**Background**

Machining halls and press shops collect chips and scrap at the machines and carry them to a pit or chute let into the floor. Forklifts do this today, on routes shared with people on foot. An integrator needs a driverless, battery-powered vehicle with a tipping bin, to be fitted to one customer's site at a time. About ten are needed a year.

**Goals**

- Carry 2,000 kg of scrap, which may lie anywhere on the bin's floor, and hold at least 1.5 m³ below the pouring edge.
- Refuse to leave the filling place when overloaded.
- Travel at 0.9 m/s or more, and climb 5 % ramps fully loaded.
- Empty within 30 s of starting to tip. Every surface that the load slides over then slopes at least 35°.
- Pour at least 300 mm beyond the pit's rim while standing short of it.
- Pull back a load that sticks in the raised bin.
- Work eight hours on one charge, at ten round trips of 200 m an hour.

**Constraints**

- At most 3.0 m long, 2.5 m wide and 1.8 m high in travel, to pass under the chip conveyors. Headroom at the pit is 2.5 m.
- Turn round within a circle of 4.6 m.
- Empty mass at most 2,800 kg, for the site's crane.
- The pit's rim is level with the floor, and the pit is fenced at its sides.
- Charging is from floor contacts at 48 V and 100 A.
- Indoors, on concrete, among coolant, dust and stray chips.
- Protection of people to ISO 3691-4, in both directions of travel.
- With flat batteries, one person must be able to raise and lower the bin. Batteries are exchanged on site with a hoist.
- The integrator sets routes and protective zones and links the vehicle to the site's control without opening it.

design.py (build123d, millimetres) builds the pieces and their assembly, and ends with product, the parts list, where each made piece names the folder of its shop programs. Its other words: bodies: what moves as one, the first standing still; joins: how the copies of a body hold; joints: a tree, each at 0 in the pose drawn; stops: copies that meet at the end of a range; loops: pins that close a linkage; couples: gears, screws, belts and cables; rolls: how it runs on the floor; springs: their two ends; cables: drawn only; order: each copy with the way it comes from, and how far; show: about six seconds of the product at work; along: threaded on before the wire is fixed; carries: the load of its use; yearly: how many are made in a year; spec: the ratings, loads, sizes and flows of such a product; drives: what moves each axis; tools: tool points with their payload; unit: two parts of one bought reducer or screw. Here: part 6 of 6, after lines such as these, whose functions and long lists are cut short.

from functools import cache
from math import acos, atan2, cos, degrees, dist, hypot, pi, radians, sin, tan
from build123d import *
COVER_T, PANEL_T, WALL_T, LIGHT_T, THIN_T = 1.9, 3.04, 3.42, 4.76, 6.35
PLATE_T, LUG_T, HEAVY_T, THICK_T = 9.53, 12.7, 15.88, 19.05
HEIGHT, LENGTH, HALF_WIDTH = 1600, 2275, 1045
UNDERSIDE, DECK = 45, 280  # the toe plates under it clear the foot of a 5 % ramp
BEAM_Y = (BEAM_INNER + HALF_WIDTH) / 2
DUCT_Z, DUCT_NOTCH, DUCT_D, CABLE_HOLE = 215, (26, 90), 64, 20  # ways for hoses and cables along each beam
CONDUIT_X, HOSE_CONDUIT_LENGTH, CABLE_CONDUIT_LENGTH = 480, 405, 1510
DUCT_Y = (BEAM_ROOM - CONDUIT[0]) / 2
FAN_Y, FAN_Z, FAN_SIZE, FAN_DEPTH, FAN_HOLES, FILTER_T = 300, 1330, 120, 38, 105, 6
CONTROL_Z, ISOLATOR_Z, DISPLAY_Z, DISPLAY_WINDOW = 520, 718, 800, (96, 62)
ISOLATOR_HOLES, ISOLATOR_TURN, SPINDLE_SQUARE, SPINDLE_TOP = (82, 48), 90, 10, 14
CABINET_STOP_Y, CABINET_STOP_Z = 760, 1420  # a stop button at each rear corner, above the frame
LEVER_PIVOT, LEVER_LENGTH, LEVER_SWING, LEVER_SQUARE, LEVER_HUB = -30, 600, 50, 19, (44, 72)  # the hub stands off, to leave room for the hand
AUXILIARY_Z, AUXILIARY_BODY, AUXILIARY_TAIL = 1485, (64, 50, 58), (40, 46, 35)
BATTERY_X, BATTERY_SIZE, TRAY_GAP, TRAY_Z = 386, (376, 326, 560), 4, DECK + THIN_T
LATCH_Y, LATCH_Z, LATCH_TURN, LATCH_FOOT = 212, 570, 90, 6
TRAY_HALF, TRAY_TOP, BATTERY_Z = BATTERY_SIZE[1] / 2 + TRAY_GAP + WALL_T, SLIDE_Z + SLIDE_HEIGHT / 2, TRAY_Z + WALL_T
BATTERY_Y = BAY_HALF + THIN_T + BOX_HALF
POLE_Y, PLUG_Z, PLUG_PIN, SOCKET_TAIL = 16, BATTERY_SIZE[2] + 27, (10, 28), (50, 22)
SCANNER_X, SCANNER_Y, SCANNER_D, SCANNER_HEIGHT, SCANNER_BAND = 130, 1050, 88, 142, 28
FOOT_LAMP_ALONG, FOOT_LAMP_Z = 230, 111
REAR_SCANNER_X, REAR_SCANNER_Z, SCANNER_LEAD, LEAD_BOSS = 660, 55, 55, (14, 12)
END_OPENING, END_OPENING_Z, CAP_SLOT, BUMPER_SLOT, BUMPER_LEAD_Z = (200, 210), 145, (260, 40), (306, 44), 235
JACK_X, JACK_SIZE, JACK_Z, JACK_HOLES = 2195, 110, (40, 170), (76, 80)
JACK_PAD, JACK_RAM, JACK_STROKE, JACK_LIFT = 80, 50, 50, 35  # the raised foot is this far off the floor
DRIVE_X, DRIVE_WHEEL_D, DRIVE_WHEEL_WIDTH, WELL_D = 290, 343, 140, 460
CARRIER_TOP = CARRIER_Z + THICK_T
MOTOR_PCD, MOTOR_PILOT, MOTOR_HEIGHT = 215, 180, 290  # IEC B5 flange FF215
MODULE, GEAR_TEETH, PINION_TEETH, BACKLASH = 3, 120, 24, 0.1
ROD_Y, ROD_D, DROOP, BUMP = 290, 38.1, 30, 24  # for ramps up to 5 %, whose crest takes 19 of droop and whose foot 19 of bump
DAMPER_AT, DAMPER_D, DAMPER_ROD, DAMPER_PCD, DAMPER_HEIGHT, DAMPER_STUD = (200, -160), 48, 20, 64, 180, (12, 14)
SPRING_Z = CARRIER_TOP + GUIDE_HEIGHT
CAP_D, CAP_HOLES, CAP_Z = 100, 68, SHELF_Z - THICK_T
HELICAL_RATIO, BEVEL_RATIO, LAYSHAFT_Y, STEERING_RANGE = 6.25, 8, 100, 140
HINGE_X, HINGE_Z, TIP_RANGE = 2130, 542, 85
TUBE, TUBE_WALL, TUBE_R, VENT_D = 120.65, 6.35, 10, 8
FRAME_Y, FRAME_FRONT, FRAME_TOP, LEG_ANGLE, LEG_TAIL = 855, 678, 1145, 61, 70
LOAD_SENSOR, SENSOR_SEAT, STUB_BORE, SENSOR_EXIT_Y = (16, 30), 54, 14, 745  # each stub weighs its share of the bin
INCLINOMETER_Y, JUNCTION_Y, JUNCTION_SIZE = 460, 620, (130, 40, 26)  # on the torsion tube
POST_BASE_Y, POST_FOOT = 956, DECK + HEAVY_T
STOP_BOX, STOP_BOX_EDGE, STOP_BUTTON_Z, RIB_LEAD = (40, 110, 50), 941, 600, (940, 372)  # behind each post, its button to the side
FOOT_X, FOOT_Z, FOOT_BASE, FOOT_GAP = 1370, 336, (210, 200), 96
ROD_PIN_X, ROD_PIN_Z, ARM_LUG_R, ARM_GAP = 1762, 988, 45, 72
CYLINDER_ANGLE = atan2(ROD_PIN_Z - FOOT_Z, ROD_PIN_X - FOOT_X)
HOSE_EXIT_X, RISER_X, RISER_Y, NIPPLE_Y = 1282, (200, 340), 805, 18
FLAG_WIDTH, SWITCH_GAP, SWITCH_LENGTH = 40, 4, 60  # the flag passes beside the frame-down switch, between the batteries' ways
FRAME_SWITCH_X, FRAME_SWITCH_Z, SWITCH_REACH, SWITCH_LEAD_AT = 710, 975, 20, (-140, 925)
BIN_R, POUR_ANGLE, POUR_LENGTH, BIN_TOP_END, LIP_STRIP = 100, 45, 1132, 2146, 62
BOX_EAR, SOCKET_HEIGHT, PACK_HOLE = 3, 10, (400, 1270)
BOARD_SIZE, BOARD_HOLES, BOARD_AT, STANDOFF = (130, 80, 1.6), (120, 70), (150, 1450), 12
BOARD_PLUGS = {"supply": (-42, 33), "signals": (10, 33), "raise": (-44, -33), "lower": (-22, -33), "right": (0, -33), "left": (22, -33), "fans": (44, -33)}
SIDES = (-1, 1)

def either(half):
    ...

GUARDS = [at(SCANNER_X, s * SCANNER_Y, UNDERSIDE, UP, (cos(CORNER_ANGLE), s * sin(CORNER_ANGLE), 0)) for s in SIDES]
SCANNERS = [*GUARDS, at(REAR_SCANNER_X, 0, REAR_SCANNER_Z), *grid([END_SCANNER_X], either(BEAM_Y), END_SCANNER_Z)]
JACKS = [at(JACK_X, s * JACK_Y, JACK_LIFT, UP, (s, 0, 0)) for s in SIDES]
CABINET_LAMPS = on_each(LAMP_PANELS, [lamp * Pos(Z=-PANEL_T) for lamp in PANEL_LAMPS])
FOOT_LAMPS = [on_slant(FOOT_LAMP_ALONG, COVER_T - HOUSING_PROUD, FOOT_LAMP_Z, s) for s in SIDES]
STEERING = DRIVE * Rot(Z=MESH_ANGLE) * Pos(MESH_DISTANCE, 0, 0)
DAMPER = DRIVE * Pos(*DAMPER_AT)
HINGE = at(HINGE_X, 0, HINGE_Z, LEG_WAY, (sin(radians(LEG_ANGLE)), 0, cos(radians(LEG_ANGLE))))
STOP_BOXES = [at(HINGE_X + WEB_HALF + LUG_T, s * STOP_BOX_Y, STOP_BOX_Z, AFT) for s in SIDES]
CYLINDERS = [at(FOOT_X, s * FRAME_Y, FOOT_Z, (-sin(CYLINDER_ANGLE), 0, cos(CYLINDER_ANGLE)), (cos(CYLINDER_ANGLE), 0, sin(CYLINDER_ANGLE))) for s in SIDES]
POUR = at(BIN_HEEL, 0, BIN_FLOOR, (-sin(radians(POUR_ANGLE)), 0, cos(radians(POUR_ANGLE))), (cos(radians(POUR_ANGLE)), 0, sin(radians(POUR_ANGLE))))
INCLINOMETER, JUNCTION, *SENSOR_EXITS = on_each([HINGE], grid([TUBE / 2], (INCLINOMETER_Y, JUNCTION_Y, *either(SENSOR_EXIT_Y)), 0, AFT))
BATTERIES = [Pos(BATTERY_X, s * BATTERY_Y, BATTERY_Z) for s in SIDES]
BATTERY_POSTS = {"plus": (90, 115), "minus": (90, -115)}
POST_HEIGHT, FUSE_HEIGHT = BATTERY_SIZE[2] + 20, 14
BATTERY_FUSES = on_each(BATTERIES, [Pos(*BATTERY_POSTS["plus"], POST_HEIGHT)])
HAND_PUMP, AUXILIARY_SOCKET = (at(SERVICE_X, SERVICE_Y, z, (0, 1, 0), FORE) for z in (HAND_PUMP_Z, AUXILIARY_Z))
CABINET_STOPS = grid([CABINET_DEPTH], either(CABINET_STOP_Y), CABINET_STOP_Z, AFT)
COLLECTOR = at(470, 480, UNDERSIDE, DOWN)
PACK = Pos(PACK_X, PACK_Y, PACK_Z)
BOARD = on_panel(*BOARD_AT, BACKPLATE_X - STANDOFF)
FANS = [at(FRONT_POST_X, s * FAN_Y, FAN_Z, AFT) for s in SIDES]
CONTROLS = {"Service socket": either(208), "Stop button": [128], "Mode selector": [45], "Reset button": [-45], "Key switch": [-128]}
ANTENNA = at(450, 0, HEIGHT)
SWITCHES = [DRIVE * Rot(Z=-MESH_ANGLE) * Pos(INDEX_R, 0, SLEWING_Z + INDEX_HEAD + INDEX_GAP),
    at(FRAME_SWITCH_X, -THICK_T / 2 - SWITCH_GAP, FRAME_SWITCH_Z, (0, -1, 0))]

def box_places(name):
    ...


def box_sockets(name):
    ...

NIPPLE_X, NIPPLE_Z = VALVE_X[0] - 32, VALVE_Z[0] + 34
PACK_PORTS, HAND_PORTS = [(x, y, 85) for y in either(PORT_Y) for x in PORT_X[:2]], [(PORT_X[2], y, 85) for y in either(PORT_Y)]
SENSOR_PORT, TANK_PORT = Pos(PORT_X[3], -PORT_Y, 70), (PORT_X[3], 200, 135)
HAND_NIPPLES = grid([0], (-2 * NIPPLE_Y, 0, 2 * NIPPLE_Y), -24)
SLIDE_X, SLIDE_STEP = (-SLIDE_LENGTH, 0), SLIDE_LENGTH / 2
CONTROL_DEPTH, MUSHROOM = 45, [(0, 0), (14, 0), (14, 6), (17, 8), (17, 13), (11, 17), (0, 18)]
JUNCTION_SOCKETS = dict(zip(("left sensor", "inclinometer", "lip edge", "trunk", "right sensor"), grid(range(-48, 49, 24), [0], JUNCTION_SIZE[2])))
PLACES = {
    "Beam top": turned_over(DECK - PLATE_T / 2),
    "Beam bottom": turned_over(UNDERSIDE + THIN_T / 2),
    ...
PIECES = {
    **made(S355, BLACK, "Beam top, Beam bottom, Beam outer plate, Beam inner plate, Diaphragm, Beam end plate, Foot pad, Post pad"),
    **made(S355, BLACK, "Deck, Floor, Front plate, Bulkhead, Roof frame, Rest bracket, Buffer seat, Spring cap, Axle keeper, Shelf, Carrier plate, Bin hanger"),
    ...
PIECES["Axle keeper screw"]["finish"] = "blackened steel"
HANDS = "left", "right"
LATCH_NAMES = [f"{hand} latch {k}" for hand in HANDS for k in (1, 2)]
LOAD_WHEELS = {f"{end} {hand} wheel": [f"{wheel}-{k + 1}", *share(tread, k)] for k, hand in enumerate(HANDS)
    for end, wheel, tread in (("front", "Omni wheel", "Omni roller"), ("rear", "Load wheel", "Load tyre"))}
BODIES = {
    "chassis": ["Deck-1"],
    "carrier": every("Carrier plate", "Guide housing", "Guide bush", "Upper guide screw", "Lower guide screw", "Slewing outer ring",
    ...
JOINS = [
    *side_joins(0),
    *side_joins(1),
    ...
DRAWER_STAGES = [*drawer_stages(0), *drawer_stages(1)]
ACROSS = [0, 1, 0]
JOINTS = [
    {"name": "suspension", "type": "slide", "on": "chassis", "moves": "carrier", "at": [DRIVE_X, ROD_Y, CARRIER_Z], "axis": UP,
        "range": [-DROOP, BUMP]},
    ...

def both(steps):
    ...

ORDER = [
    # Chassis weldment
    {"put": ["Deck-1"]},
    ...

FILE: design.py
# Cables and hoses


def cable(d, finish, *route, bend=4):
    """A run through corner points, each rounded to bend diameters. A name among the points changes the body that carries them."""
    body, corners = "chassis", []
    for item in route:
        if isinstance(item, str):
            body = item
        elif not corners or (Vector(item) - corners[-1][1]).length > 0.5:
            corners.append((body, Vector(item)))
    legs = [b - a for (_, a), (_, b) in zip(corners, corners[1:])]
    through = [(*corners[0], legs[0])]
    for k, (body, corner) in enumerate(corners[1:-1]):
        before, after = legs[k], legs[k + 1]
        room = min(before.length * (0.95 if k == 0 else 0.48), after.length * (0.95 if k == len(legs) - 2 else 0.48))
        ease = min(max(bend * d * tan(radians(before.get_angle(after)) / 2), d), room)
        through += [(body, corner - before.normalized() * ease, before), (body, corner + after.normalized() * ease, after)]
    through.append((*corners[-1], legs[-1]))
    return {"d": d, "finish": finish, "through": [[body, [round(v, 1) for v in p], [round(v, 3) for v in heading.normalized()]] for body, p,
        heading in through]}


def spot(base, x=0, y=0, z=0):
    return tuple((base * Pos(x, y, z)).position)


def socket(name, k, copy=0):
    return spot(box_places(name)[copy] * box_sockets(name)[k], z=SOCKET_HEIGHT)


SAFETY_LEADS = [
    "right scanner", "right bumper", "right end scanner", "right jack", "right stop", "channel scanner", "left stop", "left jack", "left end scanner",
    "left bumper", "left scanner",
    "brake relay", "sounder", "steering encoder", "Stop button", "Mode selector", "traction encoder", "Reset button", "Key switch", "pressure",
    "frame switch", "precharge", "damper", "left cabinet stop",
    "right cabinet stop", "supply", "board", "contactor 4", "contactor 3", "steering drive", "inverter", "spare", "contactor 2", "contactor 1", "computer",
]


def safety(name):
    return socket("Safety controller", SAFETY_LEADS.index(name))


def plug(name):
    return spot(BOARD, *BOARD_PLUGS[name], BOARD_SIZE[2])


POWER_LANE, SIGNAL_LANE, FRONT_LANE, POST_LANE = 150, 188, 85, 139
PLUS, MINUS, MOTOR, SIGNAL, HOSE = "red rubber", "black rubber", "orange rubber", "grey rubber", "black rubber"


def link(d, finish, a, b):
    """From one socket on the backplate to another."""
    lane = POWER_LANE if d > 8 else SIGNAL_LANE
    corner = [(lane, b[1], a[2])] if min(abs(a[1] - b[1]), abs(a[2] - b[2])) > 8 * d else []
    return cable(d, finish, a, (lane, *a[1:]), *corner, (lane, *b[1:]), b)


def downward(start, z, y=None):
    """From a socket to the shaft behind the front covers, and down it to z."""
    y = start[1] if y is None else y
    if start[2] < 1150:
        return [start, (FRONT_LANE, *start[1:]), (FRONT_LANE, y, z)]
    lane = POWER_LANE if start[2] < 1300 else SIGNAL_LANE - 15
    return [start, (lane, *start[1:]), (lane, y, 1150), (FRONT_LANE, y, 1030), (FRONT_LANE, y, z)]


def outward(start, side, z, y=None):
    """On from the shaft, behind the front post, to the cabinet's corner."""
    return [*downward(start, z, y), (FRONT_LANE, side * 470, z), (POST_LANE, side * 535, z)]


def into_beam(start, side, k):
    x, y, z = RISER_X[0] + 9 * (k - 2), side * (RISER_Y + 8), 400 + 14 * k
    return [*outward(start, side, z, side * (290 + 12 * k)), (POST_LANE, y, z), (x, y, z), (x, y, DUCT_Z + 9 * (k - 2.5))]


def along_beam(start, side, k):
    """On through the cable conduit."""
    *route, (x, y, z) = into_beam(start, side, k)
    return [*route, (x, y, z), *[(x, side * (BEAM_Y + DUCT_Y), z) for x in (CONDUIT_X - 60, CONDUIT_X + CABLE_CONDUIT_LENGTH + 30)]]


def to_pack(start, dy, dz, end):
    y, z = PACK_HOLE[0] + dy, PACK_HOLE[1] + dz
    return [start, (POWER_LANE, *start[1:]), (POWER_LANE, y, z), (end[0], y, z), (end[0], end[1], z), end]


def to_panel(start, y):
    back, pass_by = (CONTROL_DEPTH - COVER_T, y, CONTROL_Z), y if abs(y) > 70 else 1.7 * y
    return [*downward(start, CONTROL_Z + 90, pass_by), (FRONT_LANE, y, CONTROL_Z), back]

HOSE_D, HOSE_BEND = 13, 6  # DN6 with G1/4 ends; it takes a bend of R 50


def hose(k, j):
    side, port, offset = SIDES[k], spot(PACK, *PACK_PORTS[2 * k + j]), 10 * SIDES[j]
    x, riser, duct, y, z = RISER_X[1] + offset, side * RISER_Y + offset, side * (BEAM_Y - DUCT_Y), side * FRAME_Y + NIPPLE_Y * SIDES[j], DUCT_Z + 10 * SIDES[j]
    over_exit = (HOSE_EXIT_X - FOOT_X + NIPPLE_Z * sin(CYLINDER_ANGLE)) / cos(CYLINDER_ANGLE)
    return cable(HOSE_D, HOSE, port, (*port[:2], 1400), (x, riser, 1400), (x, riser, z), (CONDUIT_X - 30, duct, z),
        (CONDUIT_X + HOSE_CONDUIT_LENGTH + 40, duct, z), (1090, y, 130), (HOSE_EXIT_X, y, 130), (HOSE_EXIT_X, y, DECK),
        f"{HANDS[k]} barrel", *[spot(CYLINDERS[k], along, NIPPLE_Y * SIDES[j], NIPPLE_Z) for along in (over_exit, NIPPLE_X)], bend=HOSE_BEND)


def hand_hose(nipple, port):
    start, end = spot(HAND_PUMP * nipple), spot(PACK, *port)
    return cable(HOSE_D, HOSE, start, (start[0], 660, start[2]), (end[0], 500, start[2]), (*end[:2], start[2]), end, bend=HOSE_BEND)


def auxiliary_lead(finish, start, side):
    """Through the backplate and behind the hoses to the auxiliary socket."""
    x, end = 550 + 8 * side, spot(AUXILIARY_SOCKET, 0, 12 * side, -AUXILIARY_TAIL[2])
    return cable(12, finish, *to_pack(start, 19 * side, 1, (x, *end[1:]))[:4], (x, 660, end[2]), (end[0], 660, end[2]), end)


def to_stop_box(k, lane):
    """From inside a hinge post, through its rear rib, and up into the stop station."""
    end = spot(STOP_BOXES[k], 10 * lane, -STOP_BOX[1] / 2, STOP_BOX[2] - 12)
    y = SIDES[k] * RIB_LEAD[0] + 5 * lane
    return [(HINGE_X + 60, y, RIB_LEAD[1]), (end[0], y, RIB_LEAD[1]), (*end[:2], end[2] - 50), end]


def on_tube(y, out, along=0):
    """A point off the torsion tube's aft face."""
    return spot(HINGE, TUBE / 2 + out, y, along)


def to_junction(name, out):
    end = JUNCTION * JUNCTION_SOCKETS[name]
    return [on_tube(end.position.Y, out), spot(end, z=SOCKET_HEIGHT)]


def battery_leads(k):
    """From the fuse and the minus post to the battery's plug."""
    on, back, (x, y) = lambda *local: spot(BATTERIES[k], *local), 50 - BATTERY_SIZE[0] / 2, BATTERY_POSTS["minus"]
    lug = spot(BATTERY_FUSES[k], 0, -50, FUSE_HEIGHT / 2)
    return [
        cable(12, PLUS, f"{HANDS[k]} drawer", lug, on(x, POLE_Y, PLUG_Z), on(back, POLE_Y, PLUG_Z)),
        cable(12, MINUS, f"{HANDS[k]} drawer", on(x, y, POST_HEIGHT), on(x, y, POST_HEIGHT + 45), on(-10, -POLE_Y, POST_HEIGHT + 45), on(back + 40, -POLE_Y, PLUG_Z),
            on(back, -POLE_Y, PLUG_Z)),
    ]


def side_cables(k):
    side, hand, post = SIDES[k], HANDS[k], SIDES[k] * POST_BASE_Y
    upper, lower = CABINET_LAMPS[2 * k : 2 * k + 2]
    behind = lambda lamp, x, depth=12: spot(lamp, x, 0, -depth)
    lead = lambda scanner: [spot(scanner, -x, 0, SCANNER_LEAD) for x in (150, SCANNER_D / 2 + LEAD_BOSS[1])]
    fan, jack, exit_y = spot(FANS[k], 0, 59, FAN_DEPTH), spot(JACKS[k], z=JACK_Z[1] + 10), side * SENSOR_EXIT_Y
    *to_riser, riser = into_beam(safety(f"{hand} scanner"), side, 0)
    return [
        cable(6, SIGNAL, *to_riser, (*riser[:2], UNDERSIDE + SCANNER_LEAD), *lead(GUARDS[k])),
        cable(6, SIGNAL, *along_beam(safety(f"{hand} end scanner"), side, 1), *lead(SCANNERS[3 + k])),
        cable(7, SIGNAL, *along_beam(safety(f"{hand} stop"), side, 2), (HINGE_X, post, DUCT_Z - 10), (HINGE_X, post, RIB_LEAD[1]), *to_stop_box(k, side)),
        cable(5, SIGNAL, *outward(safety(f"{hand} cabinet stop"), side, 905), *[(x, side * 660, 905) for x in (POST_LANE, FRONT_LANE)],
            (FRONT_LANE, side * 660, CABINET_STOP_Z), *[spot(CABINET_STOPS[k], z=-depth) for depth in (140, CONTROL_DEPTH)]),
        cable(5, SIGNAL, "frame", spot(PLACES["Load sensor"][k]), (HINGE_X, exit_y, HINGE_Z), on_tube(exit_y, 40),
            *[on_tube(y, 5, 45) for y in (-690, 400) if side < 0], *to_junction(f"{hand} sensor", 100)),
        cable(7, SIGNAL, *along_beam(safety(f"{hand} jack"), side, 3), (2080, side * 800, jack[2] + 28), (*jack[:2], jack[2] + 28), jack),
        cable(6, SIGNAL, *along_beam(safety(f"{hand} bumper"), side, 4), *[(x, side * BEAM_Y, BUMPER_LEAD_Z) for x in (2110, LENGTH + HEAVY_T)]),
        cable(5, SIGNAL, *outward(plug(hand), side, 930), (POST_LANE, side * 650, 930), (*behind(lower, 0, 50)[:2], 930), behind(lower, 0, 50),
            behind(lower, 0)),
        cable(5, SIGNAL, behind(lower, 40), behind(lower, 40, 55), behind(upper, -40, 55), behind(upper, -40)),
        cable(5, SIGNAL, behind(lower, 50 * side), behind(lower, 50 * side, 55), (POST_LANE - 20, side * (RISER_Y - 10), 360),
            (RISER_X[0], side * (RISER_Y - 10), 360),
              (RISER_X[0], side * (RISER_Y - 10), FOOT_LAMP_Z), behind(FOOT_LAMPS[k], 0, 95), behind(FOOT_LAMPS[k], 0)),
        link(4, SIGNAL, plug("fans"), fan),
        *battery_leads(k),
        hose(k, 0),
        hose(k, 1),
    ]


def from_battery(k, pole):
    """From a battery socket's tail toward the middle, behind the front post."""
    z = BATTERY_Z + PLUG_Z + (12 if pole == "plus" else -12)
    return [(POST_LANE, SIDES[k] * y, z) for y in (BATTERY_Y - SOCKET_TAIL[0] / 2, 490)]


def from_collector(side):
    stud = spot(COLLECTOR, 0, 15 * side, -20)
    return [(FRONT_LANE + 3, 440 - 9 * side, 150), (*stud[:2], 150), stud]


PLUS_Z, MINUS_Z = (from_battery(0, pole)[0][2] for pole in BATTERY_POSTS)
MOTOR_TOP, SWITCH_Z = CARRIER_TOP + MOTOR_HEIGHT, CARRIER_TOP + 130
DAMPER_PLUG = spot(DAMPER, z=CARRIER_TOP + DAMPER_HEIGHT)

# Rail      Source                                      Rating       Feeds
# 48 V      two batteries in series, a fuse on each     250 A        isolator, then the main and control fuses; 35 mm2
#           main fuse                                   200 A        contactors 1 and 2 in series, then the plus busbar
#           precharge relay, across contactors 1 and 2  5 A          both drives' capacitors, for a second before the contactors close
#           plus busbar                                 90 A         traction inverter, which feeds the traction motor (3 x 25 mm2) and reads its encoder
#           plus busbar through a 40 A fuse             20 A         steering drive, which feeds the servo and its brake and reads its encoder and the index switch; 6 mm2
#           plus busbar through contactor 3             85 A         pump motor
#           collector through contactor 4               100 A        charging, between the main fuse and contactor 1; the shoes are dead until it has docked
#           auxiliary socket, on the fuses' input       160 A        a charger, with the isolator on; with it off, a jump battery runs drives, jacks and pump
# 48 V      control fuse                                16 A         battery guard, then the converter; the guard opens with the key off or under 44 V, and then draws 2 mA
# 24 V      converter                                   20 A         computer (radio, display, sockets), safety controller, brake relay, interface board
#           safety controller                           10 A         contactor and relay coils, five scanners, bumpers, two jacks 2.5 A each, damper 0.5 A, sounder, rear lamps,
#                                                                    switches and sensors; through the right stop station and the frame's junction, inclinometer, load sensors and lip edge
#           brake relay, one contact in each pole       1.7 A        traction brake
#           interface board                             4 A          valve coils 1.2 A each, left and right light bars 0.5 A each, two fans 0.5 A
# The computer's CAN bus runs through the safety controller, and on to each drive in one cable with its torque enable.
# The safety controller reads the second channel of both encoders, and picks the scanners' fields by speed and steering angle.
# A scanner, a bumper or the lip edge opens contactor 3, ramps the drives down, and then takes away their torque and opens the brake relay; the brakes close by spring.
# Any of the five stop buttons does so at once, and opens contactors 1 and 2 as well. Every contact is read back before the next start.
# The sounder and the rear lamps warn of starting, reversing and tipping; the light bars flash on the side that it turns to.
# It travels only with the frame down and the jacks up. In reverse the fields reach past the bin's lip, across the whole width.
# They stay active while it docks at 0.1 m/s, shortened step by step to end at the pit's kerb, and it stops 30 short of that without touching.
# From this speed it stops within 14, so bumpers and lip edge, with 30 of overtravel, are a second guard.
# It tips only at a standstill, on its jacks, at a fenced pit or chute below the floor, since the lip comes down to 146 above it. There the strip behind
# the beams, which lip and load pass, is muted; the sides and the channel between the beams stay guarded. Neither pole is on the chassis.
# Without current the tipping valve shuts both lines, so the hand pump drives the cylinders: 110 N on its lever lifts the rated load, 300 N pulls a stuck one back.
# Leads are tied to the posts, backplate and bin every 200, with a loop at the front panel so that it can be stood aside; ties and loop are left out
CABLES = [
    cable(12, PLUS, *from_battery(0, "plus"), (45, -420, PLUS_Z), (45, 420, MINUS_Z), *from_battery(1, "minus")[::-1]),
    cable(12, PLUS, *from_battery(1, "plus"), (POST_LANE, 490, ISOLATOR_Z), (FRONT_LANE, 400, ISOLATOR_Z), (FRONT_LANE, 44, ISOLATOR_Z)),
    cable(12, PLUS, *downward(socket("Main fuse", 0), ISOLATOR_Z), (FRONT_LANE, -44, ISOLATOR_Z)),
    cable(12, MINUS, *downward(socket("Busbar", 3, 1), MINUS_Z), (FRONT_LANE, -400, MINUS_Z), *from_battery(0, "minus")[::-1]),
    link(12, PLUS, socket("Main fuse", 1), socket("Contactor", 1, 0)),
    link(12, PLUS, socket("Contactor", 0, 0), socket("Contactor", 0, 1)),
    link(12, PLUS, socket("Contactor", 1, 1), socket("Busbar", 4)),
    link(5, PLUS, socket("Contactor", 1, 0), socket("Precharge relay", 0)),
    link(5, PLUS, socket("Precharge relay", 1), socket("Busbar", 5)),
    link(12, PLUS, socket("Busbar", 0), socket("Traction inverter", 4)),
    link(12, MINUS, socket("Busbar", 5, 1), socket("Traction inverter", 0)),
    link(7, PLUS, socket("Busbar", 1), socket("Steering fuse", 1)),
    link(7, PLUS, socket("Steering fuse", 0), socket("Steering drive", 5)),
    link(7, MINUS, socket("Busbar", 2, 1), socket("Steering drive", 4)),
    link(12, PLUS, socket("Busbar", 2), socket("Contactor", 0, 2)),
    cable(12, PLUS, *to_pack(socket("Contactor", 1, 2), -10, -12, spot(PACK, -22, -240, 80))),
    cable(12, MINUS, *to_pack(socket("Busbar", 0, 1), 10, -12, spot(PACK, 22, -240, 80))),
    cable(12, PLUS, *downward(socket("Contactor", 0, 3), 600, 449), *from_collector(-1)),
    cable(12, MINUS, *downward(socket("Busbar", 4, 1), 830), (FRONT_LANE + 3, 431, 600), *from_collector(1)),
    link(12, PLUS, socket("Contactor", 1, 3), socket("Main fuse", 1)),
    auxiliary_lead(PLUS, socket("Main fuse", 0), -1),
    auxiliary_lead(MINUS, socket("Busbar", 3, 1), 1),
    link(5, PLUS, socket("Main fuse", 2), socket("Battery guard", 2)),
    link(5, PLUS, socket("Battery guard", 0), socket("Converter", 0)),
    link(4, MINUS, socket("Busbar", 1, 1), socket("Battery guard", 1)),
    cable(5, SIGNAL, *to_panel(socket("Battery guard", 3), CONTROLS["Key switch"][0] + 5)),
    link(5, MINUS, socket("Busbar", 1, 1), socket("Converter", 1)),
    link(6, SIGNAL, socket("Converter", 2), socket("Computer", 0)),
    link(7, SIGNAL, socket("Converter", 3), safety("supply")),
    link(7, SIGNAL, socket("Converter", 4), plug("supply")),
    link(6, SIGNAL, socket("Converter", 5), socket("Brake relay", 1)),
    link(6, SIGNAL, safety("brake relay"), socket("Brake relay", 2)),
    link(5, SIGNAL, safety("precharge"), socket("Precharge relay", 2)),
    link(5, SIGNAL, safety("sounder"), socket("Sounder", 0)),
    link(7, SIGNAL, safety("board"), plug("signals")),
    link(6, SIGNAL, safety("computer"), socket("Computer", 1)),
    link(6, SIGNAL, socket("Computer", 2), socket("Radio", 1)),
    *[link(5, SIGNAL, safety(f"contactor {k + 1}"), socket("Contactor", 2, k)) for k in range(4)],
    link(6, SIGNAL, safety("inverter"), socket("Traction inverter", 1)),
    link(6, SIGNAL, safety("steering drive"), socket("Steering drive", 3)),
    cable(4, SIGNAL, *to_pack(socket("Radio", 0), 0, 20, (400, 400, 1290))[:-2], (400, 400, 1500), (*spot(ANTENNA)[:2], 1500), spot(ANTENNA, z=-14)),
    *[cable(5, SIGNAL, *to_pack(plug(name), 8 * side, 10, spot(PACK, 72 * side, 0, 150))) for name, side in (("raise", -1), ("lower", 1))],
    cable(5, SIGNAL, *to_pack(safety("pressure"), 18, 12, spot(PACK * SENSOR_PORT, z=58))),
    *[hand_hose(nipple, port) for nipple, port in zip(HAND_NIPPLES, (TANK_PORT, *HAND_PORTS[::-1]))],
    cable(18, MOTOR, *downward(socket("Traction inverter", 2), CARRIER_TOP + 220, -108), "carrier", (DRIVE_X - 45, -108, CARRIER_TOP + 220)),
    *[cable(6, SIGNAL, *downward(start, MOTOR_TOP + 79, y), "carrier", (DRIVE_X - 45, y, MOTOR_TOP + 79))
      for start, y in ((socket("Traction inverter", 3), -4), (safety("traction encoder"), 4))],
    cable(5, SIGNAL, *downward(socket("Brake relay", 0), MOTOR_TOP + 28, 14), "carrier", (DRIVE_X - 90, 0, MOTOR_TOP + 28)),
    *[cable(d, finish, *downward(start, CARRIER_TOP + z, lane), "carrier", (250, 175, CARRIER_TOP + z),
        spot(STEERING, 0, 115, CARRIER_TOP + z), spot(STEERING, 0, y, CARRIER_TOP + z))
      for d, finish, start, lane, y, z in ((10, MOTOR, socket("Steering drive", 1), None, 60, 240), (6, SIGNAL, socket("Steering drive", 2), None, 55, 286),
        (6, SIGNAL, safety("steering encoder"), 165, 55, 294))],
    cable(5, SIGNAL, *downward(socket("Steering drive", 0), 860), (FRONT_LANE + 20, -170, 860), (FRONT_LANE + 20, -170, SWITCH_Z), "carrier",
        (330, -170, SWITCH_Z), (*spot(SWITCHES[0])[:2], SWITCH_Z), spot(SWITCHES[0], z=SWITCH_LENGTH + 12)),
    cable(5, SIGNAL, *downward(safety("damper"), 800, -200), "carrier", (DRIVE_X + 100, -200, 800), (*DAMPER_PLUG[:2], 800), DAMPER_PLUG),
    cable(5, SIGNAL, *downward(safety("frame switch"), *SWITCH_LEAD_AT[::-1]), (FRAME_SWITCH_X, *SWITCH_LEAD_AT),
        (FRAME_SWITCH_X, SWITCH_LEAD_AT[0], FRAME_SWITCH_Z), spot(SWITCHES[1], z=SWITCH_LENGTH + 12)),
    cable(6, SIGNAL, *downward(safety("channel scanner"), 350), (FRONT_LANE + 3, -440, 350),
          *[(x, y, REAR_SCANNER_Z + SCANNER_LEAD) for x, y in ((FRONT_LANE + 3, -440), (545, -440), (545, 0), (REAR_SCANNER_X - SCANNER_D / 2 - LEAD_BOSS[1], 0))]),
    cable(7, SIGNAL, *to_stop_box(1, -1)[::-1], (HINGE_X, 870, 340), (HINGE_X, 745, 340), "frame", on_tube(700, 70, -70), *to_junction("trunk", 100)),
    cable(5, SIGNAL, "frame", spot(INCLINOMETER, 42, 0, 14), on_tube(INCLINOMETER_Y + 70, 14), on_tube(INCLINOMETER_Y + 70, 70), *to_junction("inclinometer", 70)),
    cable(5, SIGNAL, "frame", *[spot(POUR, POUR_LENGTH - back, JUNCTION_Y, -off) for back, off in ((50, 45), (100, 45), (150, 4), (450, 4))],
        *to_junction("lip edge", 110)),
    *[cable(5, SIGNAL, *to_panel(safety(name), CONTROLS[name][0])) for name in list(CONTROLS)[1:]],
    *[cable(6, SIGNAL, *to_panel(socket("Computer", k), y)) for k, y in zip((4, 5), CONTROLS["Service socket"])],
    cable(6, SIGNAL, *downward(socket("Computer", 3), DISPLAY_Z), (FRONT_LANE, -30, DISPLAY_Z), (COVER_T + 35, -30, DISPLAY_Z)),
    *both(side_cables),
]

# Lifting this load takes 37 bar, 47 if it all lies on the flat floor, or 70 at the front wall. Should it stick in the raised bin, pulling it back takes 85 to 105 bar.
# Before it leaves the filling place, the vehicle lifts the frame by one degree and weighs the load: the hinge stubs' sensors and the pressure sensor give
# its mass and its centre. It stays there and calls over 2200 kg, over 48 bar, or over 14.6 kN on the omni wheels, which either of them bears alone.
# Tipping, the vehicle stands on its jacks, behind the hinge: its own weight holds it down with 28 to 31 kN m, against 13 with the whole load at the lip.
# The damper is locked while the jacks are down, so the springs cannot raise the nose: the drive wheel is then a rigid foot that keeps 9 kN.
# The jacks' feet carry most of the weight, and keep it from rolling. It tips on floors that slope up to 2 degrees.
PAYLOAD_KG = 2000
product = {
    "name": "AGV with tipping bin",
    "yearly": 10,
    "pieces": PIECES,
    "bodies": BODIES,
    "joins": JOINS,
    "joints": JOINTS,
    "loops": [{"between": [f"{hand} rod", "frame"], "at": [ROD_PIN_X, side * FRAME_Y, ROD_PIN_Z], "axis": ACROSS} for hand, side in zip(HANDS, SIDES)],
    "stops": [
        {"joint": "suspension", "at": -DROOP, "between": ["Guide bush-2", "Droop stop-1"]},
        {"joint": "suspension", "at": BUMP, "between": ["Bump buffer-1", "Bump stop-1"]},
        {"joint": "tip", "at": 0, "between": ["Front tube-1", "Buffer-1"]},
        *[{"joint": f"{hand} jack", "at": end, "between": [f"Jack foot-{k}", f"Jack-{k}"]} for k, hand in enumerate(HANDS, 1) for end in (0, JACK_STROKE)],
        *[{"joint": name, "at": end, "between": pair} for name, *_, pair in DRAWER_STAGES for end in (0, SLIDE_STEP)],
        *[{"joint": name, "at": end, "between": [f"Latch lug-{k}", f"Drawer latch-{k}"]} for k, name in enumerate(LATCH_NAMES, 1) for end in (0, LATCH_TURN)],
        *[{"joint": "isolator", "at": end, "between": ["Isolator spindle-1", "Isolator-1"]} for end in (0, ISOLATOR_TURN)],
        *[{"joint": "pump lever", "at": end, "between": ["Pump spindle-1", "Hand pump-1"]} for end in (0, LEVER_SWING)],
    ],
    "couples": [
        {"follows": "pinion", "drive": "steering", "ratio": -GEAR_TEETH / PINION_TEETH, "between": ["Steering pinion-1", "Steering gear-1"]},
        {"follows": "layshaft", "drive": "traction", "ratio": -BEVEL_RATIO, "between": ["Gearbox layshaft-1", "Gearbox output-1"], "unit": True},
        {"follows": "rotor", "drive": "layshaft", "ratio": -HELICAL_RATIO, "between": ["Gearbox input-1", "Gearbox layshaft-1"], "unit": True},
    ],
    "springs": [{"copy": f"Suspension spring-{k}", "from": ["carrier", [DRIVE_X, y, SPRING_Z]], "to": ["chassis", [DRIVE_X, y, CAP_Z]]} for k,
        y in enumerate(either(ROD_Y), 1)],
    "rolls": {"along": [1, 0, 0], "wheels": [["traction", "Drive tyre-1"], *[[name, *copies[1:]] for name, copies in LOAD_WHEELS.items()]],
        "driven_by": "traction"},
    "drives": [
        {"joint": "traction", "by": ["Traction motor-1", "Traction rotor-1"], "rated": 550, "peak": 1100, "speed": 334, "brake": True, "with": "steering"},
        {"joint": "steering", "by": ["Steering motor-1", "Steering shaft-1"], "rated": 400, "peak": 800, "speed": 30, "brake": True},
        # Both cylinders at lift-off: 50 bar rated, 80 bar at the relief valve. One is named for the pair, and the brake is their load-holding valves
        {"joint": "tip", "by": ["Cylinder barrel-1", "Cylinder rod-1"], "rated": 21000, "peak": 33500, "speed": 3.5, "brake": True},
        *[{"joint": f"{hand} jack", "by": [f"Jack-{k}", f"Jack foot-{k}"], "rated": 2000, "peak": 4000, "speed": 8, "brake": True} for k, hand in enumerate(HANDS, 1)],
    ],
    "tools": [{"on": "Bin floor-1", "at": [1500, 0, 900], "payload_kg": PAYLOAD_KG}],
    "carries": [{"on": ["Bin floor-1", "Bin chute-1"], "newtons": PAYLOAD_KG * 9.81}],
    "order": ORDER,
    "cables": CABLES,
    "show": [
        {"move": {"traction": -360}, "seconds": 1},
        {"move": {"steering": 70}, "seconds": 0.3},
        {"move": {"steering": -70}, "seconds": 0.5},
        {"move": {"steering": 0}, "seconds": 0.3},
        {"move": {"traction": 0}, "seconds": 1},
        {"move": {"left jack": JACK_LIFT, "right jack": JACK_LIFT}, "seconds": 0.4},
        {"move": {"tip": TIP_RANGE}, "seconds": 1.7},
        {"move": {"tip": 0}, "seconds": 1.2},
        {"move": {"left jack": 0, "right jack": 0}, "seconds": 0.3},
    ],
    "spec": {"grams": 2500000, "size": [2680, 2255, 1616], "volts": 48, "watts": 7500},
}
